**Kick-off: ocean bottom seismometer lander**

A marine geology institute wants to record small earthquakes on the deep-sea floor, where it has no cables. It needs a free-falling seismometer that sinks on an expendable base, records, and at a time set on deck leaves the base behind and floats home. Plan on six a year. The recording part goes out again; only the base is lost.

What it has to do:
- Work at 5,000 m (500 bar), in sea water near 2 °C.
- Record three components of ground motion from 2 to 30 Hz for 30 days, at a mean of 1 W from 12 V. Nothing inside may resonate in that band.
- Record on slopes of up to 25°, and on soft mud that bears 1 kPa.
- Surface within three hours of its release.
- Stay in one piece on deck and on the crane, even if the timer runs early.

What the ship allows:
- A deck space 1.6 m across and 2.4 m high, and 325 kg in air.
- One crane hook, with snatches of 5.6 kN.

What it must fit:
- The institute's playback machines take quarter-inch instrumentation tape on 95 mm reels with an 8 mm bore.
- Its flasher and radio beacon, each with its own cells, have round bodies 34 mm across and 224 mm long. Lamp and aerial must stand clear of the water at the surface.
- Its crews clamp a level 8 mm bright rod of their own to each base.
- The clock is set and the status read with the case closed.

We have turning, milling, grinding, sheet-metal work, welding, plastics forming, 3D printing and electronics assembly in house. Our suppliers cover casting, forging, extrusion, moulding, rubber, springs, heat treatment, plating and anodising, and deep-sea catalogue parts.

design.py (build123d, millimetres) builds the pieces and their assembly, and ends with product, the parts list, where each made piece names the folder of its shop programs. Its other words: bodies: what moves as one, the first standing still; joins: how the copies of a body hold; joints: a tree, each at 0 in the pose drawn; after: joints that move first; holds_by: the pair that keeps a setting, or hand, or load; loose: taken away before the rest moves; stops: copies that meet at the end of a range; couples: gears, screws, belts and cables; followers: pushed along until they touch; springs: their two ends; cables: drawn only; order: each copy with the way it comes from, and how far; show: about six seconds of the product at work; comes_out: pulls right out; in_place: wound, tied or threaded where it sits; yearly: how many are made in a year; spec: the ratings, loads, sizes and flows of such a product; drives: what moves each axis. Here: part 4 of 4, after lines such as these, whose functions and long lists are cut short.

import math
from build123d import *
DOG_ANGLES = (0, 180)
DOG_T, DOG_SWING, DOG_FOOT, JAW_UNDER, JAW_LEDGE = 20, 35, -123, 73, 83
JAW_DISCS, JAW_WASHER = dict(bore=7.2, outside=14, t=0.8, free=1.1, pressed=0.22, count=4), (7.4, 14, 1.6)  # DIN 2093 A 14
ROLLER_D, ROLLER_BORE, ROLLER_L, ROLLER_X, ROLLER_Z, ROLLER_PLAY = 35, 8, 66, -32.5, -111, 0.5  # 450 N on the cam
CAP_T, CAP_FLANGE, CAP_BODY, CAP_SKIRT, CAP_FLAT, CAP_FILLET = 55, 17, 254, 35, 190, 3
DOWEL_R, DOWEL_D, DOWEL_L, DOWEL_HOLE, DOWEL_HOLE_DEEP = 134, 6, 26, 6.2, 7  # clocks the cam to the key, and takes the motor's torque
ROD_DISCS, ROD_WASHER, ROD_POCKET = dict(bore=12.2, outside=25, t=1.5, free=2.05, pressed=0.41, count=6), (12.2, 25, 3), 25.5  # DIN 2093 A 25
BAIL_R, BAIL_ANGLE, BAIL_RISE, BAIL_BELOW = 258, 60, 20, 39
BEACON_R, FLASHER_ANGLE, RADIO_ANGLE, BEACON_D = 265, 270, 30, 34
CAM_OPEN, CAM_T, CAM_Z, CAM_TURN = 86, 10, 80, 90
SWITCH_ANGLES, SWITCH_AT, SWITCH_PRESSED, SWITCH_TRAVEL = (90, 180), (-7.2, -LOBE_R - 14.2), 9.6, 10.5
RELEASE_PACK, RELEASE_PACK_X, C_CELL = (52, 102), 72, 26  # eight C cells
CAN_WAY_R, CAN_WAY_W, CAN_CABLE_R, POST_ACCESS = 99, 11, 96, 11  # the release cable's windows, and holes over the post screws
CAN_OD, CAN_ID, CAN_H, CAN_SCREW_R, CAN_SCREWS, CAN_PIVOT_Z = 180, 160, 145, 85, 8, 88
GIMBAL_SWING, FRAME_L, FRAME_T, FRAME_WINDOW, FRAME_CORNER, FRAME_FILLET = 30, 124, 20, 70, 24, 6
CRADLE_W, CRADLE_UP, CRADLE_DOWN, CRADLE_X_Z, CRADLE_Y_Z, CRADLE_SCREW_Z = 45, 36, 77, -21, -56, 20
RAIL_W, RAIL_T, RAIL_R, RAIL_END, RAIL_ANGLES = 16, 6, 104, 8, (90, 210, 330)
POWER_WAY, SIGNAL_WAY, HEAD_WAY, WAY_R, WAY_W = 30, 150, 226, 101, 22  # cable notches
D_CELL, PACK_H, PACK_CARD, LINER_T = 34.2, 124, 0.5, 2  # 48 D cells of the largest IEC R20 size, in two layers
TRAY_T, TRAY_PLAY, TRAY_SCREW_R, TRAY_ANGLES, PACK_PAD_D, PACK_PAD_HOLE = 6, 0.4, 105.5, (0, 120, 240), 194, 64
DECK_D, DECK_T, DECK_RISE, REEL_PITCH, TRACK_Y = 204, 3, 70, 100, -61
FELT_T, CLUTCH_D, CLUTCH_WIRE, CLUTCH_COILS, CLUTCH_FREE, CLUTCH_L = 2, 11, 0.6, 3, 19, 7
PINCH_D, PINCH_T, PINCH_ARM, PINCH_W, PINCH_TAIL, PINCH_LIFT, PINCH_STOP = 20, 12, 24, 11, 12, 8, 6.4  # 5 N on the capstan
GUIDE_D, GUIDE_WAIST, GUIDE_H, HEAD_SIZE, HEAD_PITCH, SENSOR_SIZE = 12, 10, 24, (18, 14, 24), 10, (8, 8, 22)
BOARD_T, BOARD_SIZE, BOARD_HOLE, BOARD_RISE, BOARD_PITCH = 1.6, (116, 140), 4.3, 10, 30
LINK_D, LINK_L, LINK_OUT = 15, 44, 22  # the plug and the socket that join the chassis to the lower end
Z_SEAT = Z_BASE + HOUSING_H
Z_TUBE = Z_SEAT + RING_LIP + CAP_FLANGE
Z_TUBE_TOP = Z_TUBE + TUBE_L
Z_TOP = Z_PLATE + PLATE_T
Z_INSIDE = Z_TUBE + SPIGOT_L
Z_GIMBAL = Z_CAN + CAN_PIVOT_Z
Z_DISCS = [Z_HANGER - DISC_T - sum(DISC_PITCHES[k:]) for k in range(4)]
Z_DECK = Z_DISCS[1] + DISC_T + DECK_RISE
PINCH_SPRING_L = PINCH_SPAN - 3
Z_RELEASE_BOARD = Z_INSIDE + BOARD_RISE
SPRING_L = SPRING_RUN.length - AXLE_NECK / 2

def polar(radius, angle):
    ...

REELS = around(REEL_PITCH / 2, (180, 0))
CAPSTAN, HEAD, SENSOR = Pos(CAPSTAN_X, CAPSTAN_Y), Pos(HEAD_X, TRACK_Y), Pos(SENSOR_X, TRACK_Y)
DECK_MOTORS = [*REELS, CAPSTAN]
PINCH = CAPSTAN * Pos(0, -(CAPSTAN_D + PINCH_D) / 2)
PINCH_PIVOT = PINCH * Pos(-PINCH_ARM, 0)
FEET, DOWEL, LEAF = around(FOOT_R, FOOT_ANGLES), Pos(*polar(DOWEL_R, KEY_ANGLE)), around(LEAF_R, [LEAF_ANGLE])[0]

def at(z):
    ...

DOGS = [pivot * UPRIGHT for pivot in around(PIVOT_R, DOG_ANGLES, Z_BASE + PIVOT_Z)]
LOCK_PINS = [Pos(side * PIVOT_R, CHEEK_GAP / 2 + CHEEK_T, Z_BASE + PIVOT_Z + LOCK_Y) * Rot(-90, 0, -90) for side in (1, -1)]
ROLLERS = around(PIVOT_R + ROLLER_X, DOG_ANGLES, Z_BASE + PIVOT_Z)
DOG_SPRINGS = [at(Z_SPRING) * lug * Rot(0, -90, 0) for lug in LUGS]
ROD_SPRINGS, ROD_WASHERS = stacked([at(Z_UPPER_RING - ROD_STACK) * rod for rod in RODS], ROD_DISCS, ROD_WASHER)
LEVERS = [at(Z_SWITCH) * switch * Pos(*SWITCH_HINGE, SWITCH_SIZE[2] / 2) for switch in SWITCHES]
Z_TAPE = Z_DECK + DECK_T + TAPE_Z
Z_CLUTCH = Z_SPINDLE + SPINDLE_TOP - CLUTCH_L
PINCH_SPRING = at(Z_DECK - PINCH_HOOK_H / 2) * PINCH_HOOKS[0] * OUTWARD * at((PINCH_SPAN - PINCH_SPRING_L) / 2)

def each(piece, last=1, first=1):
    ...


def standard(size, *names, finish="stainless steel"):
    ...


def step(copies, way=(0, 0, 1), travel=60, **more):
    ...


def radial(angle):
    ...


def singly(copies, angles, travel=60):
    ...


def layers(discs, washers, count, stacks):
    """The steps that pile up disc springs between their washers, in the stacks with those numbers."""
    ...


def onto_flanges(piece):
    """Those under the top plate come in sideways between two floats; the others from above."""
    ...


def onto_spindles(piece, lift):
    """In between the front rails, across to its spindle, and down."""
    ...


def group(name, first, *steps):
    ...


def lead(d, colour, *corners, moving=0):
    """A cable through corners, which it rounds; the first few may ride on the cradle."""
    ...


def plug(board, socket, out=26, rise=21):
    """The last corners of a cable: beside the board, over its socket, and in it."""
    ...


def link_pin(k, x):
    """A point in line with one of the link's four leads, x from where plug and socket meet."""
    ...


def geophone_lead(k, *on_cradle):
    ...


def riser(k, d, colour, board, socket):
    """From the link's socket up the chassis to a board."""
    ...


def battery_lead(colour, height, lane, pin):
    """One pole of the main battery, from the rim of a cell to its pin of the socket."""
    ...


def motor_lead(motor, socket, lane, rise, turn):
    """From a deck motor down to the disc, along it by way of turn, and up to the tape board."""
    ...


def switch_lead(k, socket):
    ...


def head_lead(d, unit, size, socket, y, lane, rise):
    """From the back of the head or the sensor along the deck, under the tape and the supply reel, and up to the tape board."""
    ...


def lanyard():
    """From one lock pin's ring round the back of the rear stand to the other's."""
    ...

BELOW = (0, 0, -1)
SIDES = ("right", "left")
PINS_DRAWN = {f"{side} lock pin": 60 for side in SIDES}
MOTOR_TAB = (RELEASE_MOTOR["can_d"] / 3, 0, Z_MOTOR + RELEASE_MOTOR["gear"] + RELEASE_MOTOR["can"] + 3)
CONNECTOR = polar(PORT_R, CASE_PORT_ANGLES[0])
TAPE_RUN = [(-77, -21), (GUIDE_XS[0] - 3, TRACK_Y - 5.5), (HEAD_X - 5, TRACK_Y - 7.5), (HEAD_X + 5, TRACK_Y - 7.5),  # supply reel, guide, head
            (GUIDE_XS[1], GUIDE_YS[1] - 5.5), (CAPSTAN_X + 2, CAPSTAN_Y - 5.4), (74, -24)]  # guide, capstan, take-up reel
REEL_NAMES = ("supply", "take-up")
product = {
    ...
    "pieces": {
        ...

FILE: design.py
        **standard("DIN6799 5", "Pad clip"), **standard(f"ISO2338 {DOWEL_D}x{DOWEL_L}", "Ring dowel"),
        **standard("ISO4762 M3x16", "Arm hook screw"), **standard("ISO4762 M3x10", "Deck hook screw", "Slot screw"),
        **standard("ISO7089 M12", "Rod washer", "Plate washer"), **standard("ISO7089 M8", "Flange washer", "Nut washer"),
        **standard("ISO4017 M12x30", "Plate bolt"), **standard("ISO4017 M8x20", "Block bolt", "Stand bolt"),
        **standard("ISO7380 M8x25", "Float screw", "Flange screw"), **standard("ISO10642 M4x16", "Rail screw"),
        **standard("ISO4762 M6x90", "Drive screw"), **standard("ISO4762 M6x35", "Hanger screw"), **standard("ISO4762 M6x30", "Block screw"),
        **standard("ISO4762 M6x20", "Anode screw", "Cam screw", "Post screw"), **standard("ISO4762 M5x30", "Holder screw"),
        **standard("ISO4762 M4x25", "Ear screw"), **standard("ISO4762 M4x20", "Floor screw", "Lid screw"),
        **standard("ISO4762 M4x16", "Strap screw", "Tray screw"), **standard("ISO4762 M4x14", "Ring screw"),
        **standard("ISO4762 M5x12", "Motor screw", "Steady screw"), **standard("ISO4762 M4x10", "Deck screw", "Guide screw"),
        **standard("ISO4762 M4x8", "Board screw", "Leaf screw", "Clip screw"), **standard("ISO4762 M3x8", "Head screw"),
        **standard("ISO4762 M2.5x6", "Deck motor screw"), **standard("ISO4762 M2x10", "Switch screw"),
        **standard("ISO4026 M6x8", "Coupling screw"),
        **standard("ISO4026 M4x6", "Axle screw", "Geophone screw"), **standard("ISO4026 M3x4", "Spindle screw"),
    },
    "bodies": {
        "base": ["Base plate-1", *each("Dog spring", 2)],
        "capsule": [
            "Lower ring-1", "Lower cap-1", "Pressure tube-1", "Upper cap-1", "Upper ring-1", *each("Radial seal", 4), *each("Cap backup ring", 4),
            *each("Guard foot", len(FEET)), "Ring dowel-1", "Bonding leaf-1", "Leaf screw-1", *each("Rod disc spring", len(ROD_SPRINGS)), *each("Stack washer", 6),
            *each("Rod washer", 3), *each("Tie rod", 3), *each("Pillar nut", 3), "Bulkhead connector-1", "Purge plug-1",
            "Top plate-1", *each("Plate washer", 3), *each("Plate bolt", 3), *each("Float cover", 6), *each("Glass hemisphere", 6),
            *each("Sphere tape", 3), *each("Sphere pad", 6), *each("Retaining ring", 3), *each("Float screw", 12),
            *each("Flange washer", 15), *each("Flange screw", 15), *each("Nut washer", 15), *each("Flange nut", 15),
            "Bail-1", *each("Bail washer", 4), *each("Bail lock nut", 2), *each("Bail nut", 2),
            *each("Beacon holder", 2), *each("Holder screw", 6), *each("Holder nut", 6), *each("Ear screw", 4), *each("Ear nut", 4), *each("Steady screw", 4),
            "Flasher-1", "Flasher lens-1", "Radio beacon-1", "Radio insulator-1", "Radio coil-1", "Radio whip-1", *each("Anode", 4), *each("Anode screw", 4),
            "Shaft gland-1", "Gland seal-1", *each("Switch plate", 2), *each("Slot screw", 4),
            *each("Shaft bush", 2), *each("Shaft seal", 2), *each("Backup ring", 2), "Thrust balls-1", "Thrust housing washer-1", "Thrust housing-1",
            *each("Limit switch", 2), *each("Switch screw", 4), *each("Motor spacer", 4), "Motor plate-1", *each("Drive screw", 4), "Release motor-1", *each("Motor screw", 4),
            "Release tray-1", "Battery cushion-1", "Release battery-1", "Battery strap-1", *each("Strap screw", 2), *each("Short standoff", 8), "Release board-1", *each("Board screw", 8),
            *each("Can post", 3), "Can floor-1", *each("Post screw", 3), *each("Can gasket", 2), "Can wall-1", "Can lid-1",
            *each("Floor screw", CAN_SCREWS), *each("Lid screw", CAN_SCREWS), "Lid gland-1", *each("Trunnion", 2), "Pivot screw-1", "Pivot nut-1", *each("Bearing inner ring", 2),
            *each("Chassis disc", 4), *each("Chassis rail", 3), *each("Rail screw", 12), *each("Spacer", 3), *each("Hanger screw", 3), "Desiccant-1",
            *each("Ring standoff", 3), "Steady ring-1", *each("Ring screw", 3), *each("Rim O-ring", 3),
            "Battery liner-1", "Battery tray-1", *each("Tray screw", 3), "Main battery-1", "Battery pad-1", "P-clip-1", "Clip screw-1", "Link socket-1", "Link plug-1",
            *each("Deck standoff", 4), "Tape deck-1", *each("Deck screw", 4), *each("Reel motor", 2), "Capstan motor-1", *each("Deck motor screw", 12),
            *each("Tape guide", 2), *each("Guide screw", 2), "Tape head-1", "Tape sensor-1", *each("Head screw", 3), "Shoulder screw-1", "Deck hook screw-1", "Pinch spring-1",
            *each("Board standoff", 8), "Tape board-1", "Logger board-1", "Amplifier board-1"],

        "release shaft": ["Release shaft-1", "Release cam-1", "Cam hub-1", *each("Cam screw", 4), *each("Cross pin", 2), "Thrust shaft washer-1",
                          "Coupling-1", *each("Coupling screw", 2), "Release motor shaft-1"],
        **{f"{side} dog": [*[f"{piece}-{k}" for piece in ("Dog", "Roller axle", "Axle screw", "Preload screw", "Preload pad", "Pad clip")], *each("Dog bush", 2 * k, 2 * k - 1),
                           *each("Jaw washer", 2 * k, 2 * k - 1), *each("Jaw disc spring", 4 * k, 4 * k - 3)] for k, side in enumerate(SIDES, 1)},
        **{f"{side} roller": [f"Roller-{k}", *each("Roller bush", 2 * k, 2 * k - 1)] for k, side in enumerate(SIDES, 1)},
        **{f"{side} lock pin": [f"Lock pin-{k}", f"Lock pin ring-{k}"] for k, side in enumerate(SIDES, 1)},
        "locked switch lever": ["Switch lever-1"],
        "open switch lever": ["Switch lever-2"],
        "gimbal frame": ["Gimbal frame-1", *each("Bearing outer ring", 2), "Trunnion-3", "Pivot screw-2", "Pivot nut-2", *each("Bearing inner ring", 4, 3)],
        "cradle": ["Cradle-1", *each("Bearing outer ring", 4, 3), "Vertical geophone-1", *each("Horizontal geophone", 2), *each("Geophone screw", 3)],
        **{f"{name} spindle": [f"{piece}-{k}" for piece in ("Reel spindle", "Reel motor shaft", "Spindle screw", "Clutch felt", "Clutch spring", "Reel nut")] for k, name in enumerate(REEL_NAMES, 1)},
        **{f"{name} reel": [f"Tape reel-{k}", f"Clutch washer-{k}"] for k, name in enumerate(REEL_NAMES, 1)},
        "capstan": ["Capstan-1", "Capstan motor shaft-1", "Spindle screw-3"],
        "pinch arm": ["Pinch arm-1", "Shoulder screw-2", "Arm hook screw-1"],
        "pinch roller": ["Pinch roller-1"],
    },
    "joins": [
        *[["Base plate-1", copy, "weld"] for copy in each("Rib", 6) + each("Housing shell", 2) + each("Spring lug", 2)],  # MIG fillets
        ["Key-1", "Housing shell-1", "weld"],
        *[[f"Cheek-{cheek}", f"Housing shell-{shell}", "weld"] for cheek, shell in ((1, 1), (2, 2), (3, 2), (4, 1))],
        *[[f"Cheek-{k}", f"Bridge-{(k + 1) // 2}", "weld"] for k in range(1, 5)],
        *[[f"Dog bush-{k}", f"Dog-{(k + 1) // 2}", "press"] for k in range(1, 5)],
        *[[f"Roller bush-{k}", f"Roller-{(k + 1) // 2}", "press"] for k in range(1, 5)],
        *[[f"{clip}-{k}", f"{pin}-{k}", "snap"] for clip, pin in (("Dog pin clip", "Dog pin"), ("Pad clip", "Preload pad")) for k in (1, 2)],
        ["Ring dowel-1", "Lower ring-1", "press"], ["Link socket-1", "P-clip-1", "clamp"],
        ["Shaft bush-1", "Shaft gland-1", "press"], ["Shaft bush-2", "Lower cap-1", "press"],
        *[[f"Lock pin ring-{k}", f"Lock pin-{k}", "linked"] for k in (1, 2)],
        ["Cross pin-1", "Cam hub-1", "press"], ["Cross pin-2", "Coupling-1", "press"],
        *[[f"Bearing outer ring-{k}", "Gimbal frame-1" if k < 3 else "Cradle-1", "press"] for k in range(1, 5)],
        ["Battery cushion-1", "Battery strap-1", "glue"], *[[f"Clutch felt-{k}", f"Reel spindle-{k}", "glue"] for k in (1, 2)],  # self-adhesive foam and felt
        ["Flasher lens-1", "Flasher-1", "glue"], ["Radio whip-1", "Radio coil-1", "glue"],  # the beacons come potted, each as one unit
        ["Radio insulator-1", "Radio beacon-1", "glue"], ["Radio insulator-1", "Radio coil-1", "glue"],
        ["Flasher-1", "Beacon holder-1", "clamp"], ["Radio beacon-1", "Beacon holder-2", "clamp"],
    ],
    "joints": [
        {"name": "ascent", "type": "slide", "on": "base", "moves": "capsule", "at": [0, 0, Z_SEAT], "axis": [0, 0, 1], "range": [0, 900],
         "after": {**PINS_DRAWN, "release": CAM_TURN}, "comes_out": True, "holds_by": "load"},
        {"name": "release", "type": "hinge", "on": "capsule", "moves": "release shaft", "at": [0, 0, Z_TUBE], "axis": [0, 0, 1], "range": [0, CAM_TURN], "after": PINS_DRAWN},
        *[{"name": name, "type": "slide", "on": "base", "moves": name, "at": list(pin.position), "axis": [0, 1, 0], "range": [0, travel], "loose": True}
          for (name, travel), pin in zip(PINS_DRAWN.items(), LOCK_PINS)],
        *[{"name": f"{side} dog", "type": "hinge", "on": "base", "moves": f"{side} dog", "at": list(dog.position), "axis": radial(angle + 90), "range": [0, DOG_SWING]}
          for side, dog, angle in zip(SIDES, DOGS, DOG_ANGLES)],
        *[{"name": f"{side} roller", "type": "hinge", "on": f"{side} dog", "moves": f"{side} roller", "at": list((at(ROLLER_Z + ROLLER_L / 2) * roller).position), "axis": [0, 0, 1]}
          for side, roller in zip(SIDES, ROLLERS)],
        *[{"name": f"{name} switch", "type": "hinge", "on": "capsule", "moves": f"{name} switch lever", "at": list(lever.position), "axis": [0, 0, -1], "range": [-pressed, SWITCH_TRAVEL - pressed]}
          for name, lever, pressed in zip(("locked", "open"), LEVERS, (SWITCH_PRESSED, 0))],
        {"name": "outer gimbal", "type": "hinge", "on": "capsule", "moves": "gimbal frame", "at": [0, 0, Z_GIMBAL], "axis": [1, 0, 0], "range": [-GIMBAL_SWING, GIMBAL_SWING], "holds_by": "load"},
        {"name": "inner gimbal", "type": "hinge", "on": "gimbal frame", "moves": "cradle", "at": [0, 0, Z_GIMBAL], "axis": [0, 1, 0], "range": [-GIMBAL_SWING, GIMBAL_SWING], "holds_by": "load"},
        *[{"name": name, "type": "hinge", "on": "capsule", "moves": name, "at": list((at(Z_DECK) * motor).position), "axis": [0, 0, 1]}
          for name, motor in zip(("supply spindle", "take-up spindle", "capstan"), DECK_MOTORS)],
        *[{"name": f"{name} clutch", "type": "hinge", "on": f"{name} spindle", "moves": f"{name} reel", "at": list((at(Z_TAPE) * reel).position), "axis": [0, 0, 1],
           "holds_by": [f"Clutch felt-{k}", f"Tape reel-{k}"]} for k, (name, reel) in enumerate(zip(REEL_NAMES, REELS), 1)],
        {"name": "pinch arm", "type": "hinge", "on": "capsule", "moves": "pinch arm", "at": list((at(Z_DECK + DECK_T) * PINCH_PIVOT).position), "axis": [0, 0, -1], "range": [0, PINCH_LIFT]},
        {"name": "pinch roller", "type": "hinge", "on": "pinch arm", "moves": "pinch roller", "at": list((at(Z_TAPE) * PINCH).position), "axis": [0, 0, 1]},
    ],
    "stops": [
        {"joint": "ascent", "at": 0, "between": ["Lower ring-1", "Housing shell-1"]},
        *[{"joint": f"{side} dog", "at": DOG_SWING, "between": [f"Dog-{k}", f"Bridge-{k}"]} for k, side in enumerate(SIDES, 1)],
        *[{"joint": "outer gimbal", "at": end, "between": ["Gimbal frame-1", "Trunnion-1"]} for end in (-GIMBAL_SWING, GIMBAL_SWING)],
        *[{"joint": "inner gimbal", "at": end, "between": ["Cradle-1", "Gimbal frame-1"]} for end in (-GIMBAL_SWING, GIMBAL_SWING)],
        {"joint": "pinch arm", "at": 0, "between": ["Pinch roller-1", "Capstan-1"]},
        {"joint": "pinch arm", "at": PINCH_LIFT, "between": ["Arm hook screw-1", "Tape deck-1"]},
    ],
    "couples": [{"follows": "pinch roller", "drive": "capstan", "between": ["Pinch roller-1", "Capstan-1"], "friction": True}],
    "followers": [
        *[{"joint": f"{side} dog", "between": [f"Roller-{k}", "Release cam-1"], "toward": 1} for k, side in enumerate(SIDES, 1)],
        *[{"joint": f"{name} switch", "between": [f"Switch lever-{k}", "Coupling-1"], "toward": -1} for k, name in enumerate(("locked", "open"), 1)],
    ],
    "springs": [
        *[{"copy": f"Dog spring-{k}", "from": ["base", list(spring.position)], "to": [f"{side} dog", list((spring * at(SPRING_L)).position)]}
          for k, (side, spring) in enumerate(zip(SIDES, DOG_SPRINGS), 1)],
        *[{"copy": f"Clutch spring-{k}", "from": [f"{name} reel", list((at(Z_CLUTCH) * reel).position)], "to": [f"{name} spindle", list((at(Z_CLUTCH + CLUTCH_L) * reel).position)]}
          for k, (name, reel) in enumerate(zip(REEL_NAMES, REELS), 1)],
        {"copy": "Pinch spring-1", "from": ["pinch arm", list(PINCH_SPRING.position)], "to": ["capsule", list((PINCH_SPRING * at(PINCH_SPRING_L)).position)]},
    ],
    # At depth and full preload the release needs 4.5 N m at a friction of 0.12, and 7.9 at 0.28; of this, seals and thrust bearing take 2.
    # Shutting the dogs against their springs takes 5.1 to 7.4 N m at the same frictions, and 8.6 on a dry cam.
    # The capstan meters the tape, one character to a half step. The take-up spindle overruns its reel and the supply spindle stands braked, so both clutches slip.
    "drives": [
        {"joint": "release", "by": ["Release motor-1", "Release motor shaft-1"], "rated": 10, "peak": 15, "speed": 24},
        *[{"joint": f"{name} spindle", "by": [f"Reel motor-{k}", f"Reel motor shaft-{k}"], "rated": 0.25, "peak": 0.5, "speed": 540} for k, name in enumerate(REEL_NAMES, 1)],
        {"joint": "capstan", "by": ["Capstan motor-1", "Capstan motor shaft-1"], "rated": 0.1, "peak": 0.15, "speed": 240},
    ],
    # Main rail: main battery, 12 V, 2 A fuse on the tape board; it feeds the bridges of the reels (0.45 A each), of the capstan's phases (0.15 A each)
    # and of the head (20 mA a track, either way), and the 5 V regulator.
    # 5 V rail: tape board, 45 mA; to the tape sensor, through the logger cable to the logger board, and on to the amplifier board.
    # Release rail: release battery, 12 V, 3 A fuse on the release board; it feeds the motor bridge (1.2 A, limited to 2 A) and the timer's own 5 V regulator.
    # A dive takes 0.2 Ah of its 7, so it is changed with the lower seals, once a year.
    # Each geophone has a screened pair to the amplifier board; each reel motor a pair, the capstan four cores, the head eight and the sensor three, to the tape board.
    # The release motor has a pair to the release board, and so has each limit switch; the open switch stops the motor, with a time limit behind it.
    # The bulkhead connector reaches the logger board, which sets the release time through the release cable; an hour after that time, it starts the motor by its own clock.
    # The beacons have their own cells; there is no stop button.
    # The cables are tied to the rails. The four from the lower end reach one plug under the chassis as a coiled cord, 600 mm long when drawn out; it is drawn straight
    "cables": [
        geophone_lead(0, (5, 0, 38), (5, 0, 45), (22, 14, 45)),
        geophone_lead(1, (5, -20, CRADLE_Y_Z), (5, -27, CRADLE_Y_Z), (12, -27, -30), (12, -27, 42), (18, 6, 42)),
        geophone_lead(2, (20, 0, CRADLE_X_Z - 5), (26, -6, -35), (26, -27, -35), (17, -27, -24), (17, -27, 39), (14, 12, 39)),
        *[riser(k, 1.6, "black", "amplifier", socket) for k, socket in enumerate(("vertical", "north", "east"))],
        riser(3, 3, "grey", "logger", "release"),
        lead(3, "grey", *plug("amplifier", "logger")[::-1], *plug("logger", "amplifier")),
        lead(3.5, "grey", *plug("logger", "tape")[::-1], *plug("tape", "logger")),
        battery_lead("red", PACK_H - 2, -6, -1),
        battery_lead("black", TRAY_T + 2, -8.5, 1),
        motor_lead(REELS[0], "supply", 2.5, 3, (-57, 30)),
        motor_lead(REELS[1], "take-up", -2.5, 5, (57, 30)),
        motor_lead(CAPSTAN, "capstan", 0, 3, (76, -20)),
        head_lead(2.5, HEAD, HEAD_SIZE, "head", -38, -3, 21),
        head_lead(1.6, SENSOR, SENSOR_SIZE, "sensor", -44, 2, 15),
        lead(3, "black", (*CONNECTOR, Z_TUBE_TOP + CAP_T - 12), (*CONNECTOR, Z_DISCS[3] - 8), (-74, -38, Z_DISCS[3] - 22), *plug("logger", "deck", 23)),
        lead(3, "red", (RELEASE_PACK_X - 18, -RELEASE_PACK[1] / 2, Z_INSIDE + 34), (RELEASE_PACK_X - 18, -66, Z_INSIDE + 34), (-30, -66, Z_INSIDE + 34), *plug("release", "battery", 0, 22.4)),
        lead(3, "red", (-MOTOR_TAB[0], *MOTOR_TAB[1:]), (-51, -10, MOTOR_TAB[2] - 2), (-51, -36, MOTOR_TAB[2] - 30), *plug("release", "motor", 0)),
        switch_lead(0, "locked"),
        switch_lead(1, "open"),
        lead(3, "grey", *plug("release", "logger", 0, 90)[::-1], *[(*polar(CAN_CABLE_R, POWER_WAY), z) for z in (Z_RELEASE_BOARD + BOARD_T + 90, link_pin(3, 0)[2])],
             link_pin(3, LINK_L + 30), link_pin(3, LINK_L - 2)),
        lead(0.6, "#5a3a22", *[(x, y, Z_TAPE) for x, y in TAPE_RUN]),
        lanyard(),
    ],
    "order": [
        {"put": ["Base plate-1"]},
        step(each("Rib", 6), BELOW), step(each("Housing shell", 2)), step(each("Cheek", 4), travel=80), step(each("Bridge", 2)),
        step("Key-1"), step(each("Spring lug", 2)),
        step("Clamp block-1"), step(each("Block bolt", 2), BELOW), step("Block screw-1"),
        step(each("Lifting eye", 3)), step(each("Eye nut", 3), BELOW),
        step(each("Inner leg nut", 3) + each("Outer leg nut", 6)), step(each("Leg", 9)), step(each("Foot nut", 9), BELOW),
        step(each("Stand ring", 3)), step(each("Stand bolt", 9)),

        group("motor", "Motor plate-1", step(["Release motor-1", "Release motor shaft-1"]), step(each("Motor screw", 4), BELOW)),
        group("cradle", "Cradle-1",
              step("Vertical geophone-1"), *singly(each("Horizontal geophone", 2), (0, 270)), *singly(each("Geophone screw", 3), (90, 90, 0)),
              *[step([f"Bearing outer ring-{k}", f"Bearing inner ring-{k}"], radial(angle)) for k, angle in ((3, 90), (4, 270))]),
        group("gimbal", "Gimbal frame-1",
              *[step([f"Bearing outer ring-{k}", f"Bearing inner ring-{k}"], radial(angle)) for k, angle in ((1, 0), (2, 180))],
              step("@cradle", travel=100), *singly(["Trunnion-3", "Pivot screw-2", "Pivot nut-2"], (90, 270, 270))),
        group("can", "Can floor-1",
              step("Can gasket-1"), step("Can wall-1"), step(each("Floor screw", CAN_SCREWS), BELOW),
              step("@gimbal", travel=150), *singly([*each("Trunnion", 2), "Pivot screw-1", "Pivot nut-1"], (180, 180, 0, 0)),
              step("Can gasket-2"), step("Can lid-1"), step(each("Lid screw", CAN_SCREWS)), step("Lid gland-1"),
              step("Rim O-ring-1", BELOW), step("Rim O-ring-2")),
        group("gland", "Shaft gland-1", step(each("Backup ring", 2), BELOW), step(each("Shaft seal", 2), BELOW), step("Shaft bush-1", BELOW), step("Gland seal-1")),
        group("strap", "Battery strap-1", step("Battery cushion-1", BELOW)),
        group("lower end", "Lower cap-1",
              step("@gland", BELOW), step("Shaft bush-2"),
              step(each("Radial seal", 2)), step(each("Cap backup ring", 2)), step("Anode-3", BELOW), step("Anode screw-3", BELOW), step("Bonding leaf-1"), step("Leaf screw-1"),
              step("Release shaft-1", travel=160), step(["Thrust shaft washer-1", "Thrust balls-1", "Thrust housing washer-1"]), step("Thrust housing-1"),
              step("Coupling-1"), step("Cross pin-2", radial(0)),
              step(each("Switch plate", 2)), step(each("Slot screw", 4)),
              *[step([f"Limit switch-{k}", f"Switch lever-{k}"]) for k in (1, 2)], step(each("Switch screw", 4)),
              step("Release tray-1"), step(each("Motor spacer", 4)), step("@motor"), step(each("Drive screw", 4), travel=220), step(each("Coupling screw", 2), radial(0)),
              step("Release battery-1"), step("@strap", travel=80), step(each("Strap screw", 2)),
              step(each("Short standoff", 4)), step("Release board-1"), step(each("Board screw", 4)),
              step(each("Can post", 3)), step("@can"), step(each("Post screw", 3), travel=180)),
        group("boards", "Chassis disc-3",
              step(each("Short standoff", 8, 5)), step("Tape board-1"), step(each("Board standoff", 4)), step("Logger board-1"),
              step(each("Board standoff", 8, 5)), step("Amplifier board-1"), step(each("Board screw", 8, 5))),
        group("deck", "Tape deck-1",
              *[step([f"Reel motor-{k}", f"Reel motor shaft-{k}"], BELOW) for k in (1, 2)], step(["Capstan motor-1", "Capstan motor shaft-1"], BELOW), step(each("Deck motor screw", 12)),
              step(each("Reel spindle", 2) + ["Capstan-1"]), *singly(each("Spindle screw", 3), (180, 0, 0)), step(each("Clutch felt", 2)),
              step(each("Tape guide", 2)), step(each("Guide screw", 2), BELOW), step(["Tape head-1", "Tape sensor-1"]), step(each("Head screw", 3), BELOW),
              step("Pinch arm-1"), step("Pinch roller-1"), step(each("Shoulder screw", 2)), step(["Arm hook screw-1", "Deck hook screw-1"], BELOW), step("Pinch spring-1", radial(270))),
        group("recorder", "Chassis disc-2",
              step(each("Deck standoff", 4)), step("@deck", travel=80), step(each("Deck screw", 4))),
        group("link", "Link socket-1", step("P-clip-1", radial(180))),
        group("battery", "Chassis disc-1",
              step("@link", BELOW), step("Clip screw-1", BELOW), step("Link plug-1", radial(0)),
              step("Battery liner-1"), step("Battery tray-1"), step(each("Tray screw", 3)), step("Main battery-1"), step("Battery pad-1")),
        group("upper end", "Upper cap-1",
              step(["Bulkhead connector-1", "Purge plug-1"]), step("Anode-4"), step("Anode screw-4"), step(each("Radial seal", 4, 3), BELOW), step(each("Cap backup ring", 4, 3), BELOW),
              step(each("Spacer", 3), BELOW), step("Chassis disc-4", BELOW), step(each("Hanger screw", 3), BELOW, 80),
              *singly(each("Chassis rail", 3), RAIL_ANGLES), *singly(each("Rail screw", 12, 10), RAIL_ANGLES),
              step("@boards", BELOW, 420), *singly(each("Rail screw", 9, 7), RAIL_ANGLES),
              step("@recorder", BELOW, 300), *singly(each("Rail screw", 6, 4), RAIL_ANGLES),
              step("@battery", BELOW, 170), *singly(each("Rail screw", 3), RAIL_ANGLES),
              step(each("Ring standoff", 3), BELOW), step("Steady ring-1", BELOW), step(each("Ring screw", 3), BELOW), step("Rim O-ring-3", BELOW),
              *onto_spindles("Tape reel", 36), *onto_spindles("Clutch washer", 22), *onto_spindles("Clutch spring", 20), *onto_spindles("Reel nut", 14),
              step("Desiccant-1", BELOW)),
        group("bail", "Bail-1", step(each("Bail lock nut", 2), BELOW), step(each("Bail washer", 2), BELOW)),
        # The spheres come from their maker evacuated, sealed and taped
        *[group(f"sphere {k}", f"Glass hemisphere-{k + 3}", step(f"Glass hemisphere-{k}"), {"put": [f"Sphere tape-{k}"], "in_place": "wound"}) for k in (1, 2, 3)],
        group("top", "Top plate-1",
              step("@bail"), step(each("Bail washer", 4, 3), BELOW), step(each("Bail nut", 2), BELOW),
              step(each("Beacon holder", 2), travel=130), step(each("Holder screw", 6), travel=130), step(each("Holder nut", 6), BELOW, 110),
              step(["Flasher-1", "Flasher lens-1"], travel=250), step(["Radio beacon-1", "Radio insulator-1", "Radio coil-1", "Radio whip-1"], travel=250),
              *[step(each("Ear screw", 2 * k, 2 * k - 1), radial(angle)) for k, angle in ((1, FLASHER_ANGLE), (2, RADIO_ANGLE))],
              *[step(each("Ear nut", 2 * k, 2 * k - 1), radial(angle + 180)) for k, angle in ((1, FLASHER_ANGLE), (2, RADIO_ANGLE))],
              *singly(each("Steady screw", 4), [angle + side for angle in (FLASHER_ANGLE, RADIO_ANGLE) for side in (90, 270)], 25),
              step("Anode-1"), step("Anode screw-1"),
              step(each("Float cover", 3), BELOW), step(each("Retaining ring", 3), BELOW, 250), step(each("Float screw", 12)),
              step(each("Sphere pad", 3), BELOW, 250), *[step(f"@sphere {k}", BELOW, 450) for k in (1, 2, 3)],
              step(each("Sphere pad", 6, 4), BELOW), step(each("Float cover", 6, 4), BELOW, 250),
              *onto_flanges("Flange washer"), *onto_flanges("Flange screw"), step(each("Nut washer", 15), BELOW), step(each("Flange nut", 15), BELOW)),
        group("capsule", "Lower ring-1",
              step("Ring dowel-1", BELOW), step(each("Guard foot", len(FEET)), BELOW),
              step("@lower end", travel=160), step("Pressure tube-1", travel=420), step("@upper end", travel=520),
              step(each("Rod washer", 3)), step(each("Tie rod", 3)), step("Upper ring-1", travel=120),
              *layers("Rod disc spring", "Stack washer", ROD_DISCS["count"], (1, 2, 3)), step(each("Pillar nut", 3)),
              step("Anode-2", BELOW), step("Anode screw-2", BELOW),
              step("Cam hub-1", BELOW), step("Cross pin-1", radial(0)), step("Release cam-1", BELOW), step(each("Cam screw", 4), BELOW),
              step("@top", travel=500), step(each("Plate washer", 3)), step(each("Plate bolt", 3))),
        step(each("Dog spring", 2), travel=180), step("@capsule", travel=720),

        *[group(f"{side} roller", f"Roller-{k}", step(f"Roller bush-{2 * k - 1}"), step(f"Roller bush-{2 * k}", BELOW)) for k, side in enumerate(SIDES, 1)],
        *[group(f"{side} pad", f"Preload pad-{k}", *layers("Jaw disc spring", "Jaw washer", JAW_DISCS["count"], [k])) for k, side in enumerate(SIDES, 1)],
        *[group(f"{side} dog", f"Dog-{k}",
                *singly(each("Dog bush", 2 * k, 2 * k - 1), (angle - 90, angle + 90)), step(f"@{side} roller", radial(angle + 180)),
                step(f"Roller axle-{k}", BELOW, 120), step(f"Axle screw-{k}", radial(angle - 90)),
                step(f"Preload screw-{k}"), step(f"@{side} pad", BELOW, 36), step(f"Pad clip-{k}", radial(angle + 180), 20))
          for k, (side, angle) in enumerate(zip(SIDES, DOG_ANGLES), 1)],
        # Each spring is drawn across the housing with a wire and hooked onto its dog's axle
        *singly([f"@{side} dog" for side in SIDES], DOG_ANGLES, 80),
        *singly(each("Dog pin", 2), [angle + 90 for angle in DOG_ANGLES]), step(each("Dog pin clip", 2), travel=20),
        *[step([f"Lock pin-{k}", f"Lock pin ring-{k}"], radial(90)) for k in (1, 2)],
    ],
    "show": [
        {"move": PINS_DRAWN, "seconds": 0.5},
        {"move": {"outer gimbal": 25, "inner gimbal": -20}, "seconds": 0.5},
        {"move": {"outer gimbal": 0, "inner gimbal": 0}, "seconds": 0.5},
        {"move": {"capstan": 200, "take-up spindle": 120, "take-up clutch": -90, "supply clutch": 30}, "seconds": 0.9, "steady": True},
        {"move": {"release": CAM_TURN}, "seconds": 2},
        {"move": {"ascent": 900}, "seconds": 2.7},
    ],
    "spec": {
        "grams": 277000,  # an estimate from the mass budget
        "volts": 12, "watts": 1, "run_hours": 720,  # the mean over a month on the sea floor
        "loads": [  # the sea's 500 bar acts outside the case, and its stresses stand with the case's sizes
            {"on": "Bail-1", "newtons": 5600, "way": [0, 0, 1], "at": [0, 0, Z_TOP + BAIL_RISE + BAIL_R]},  # the whole lander, snatched by a ship's crane at 2 g
            {"joint": "release", "newton_metres": 10},
        ],
    },
}
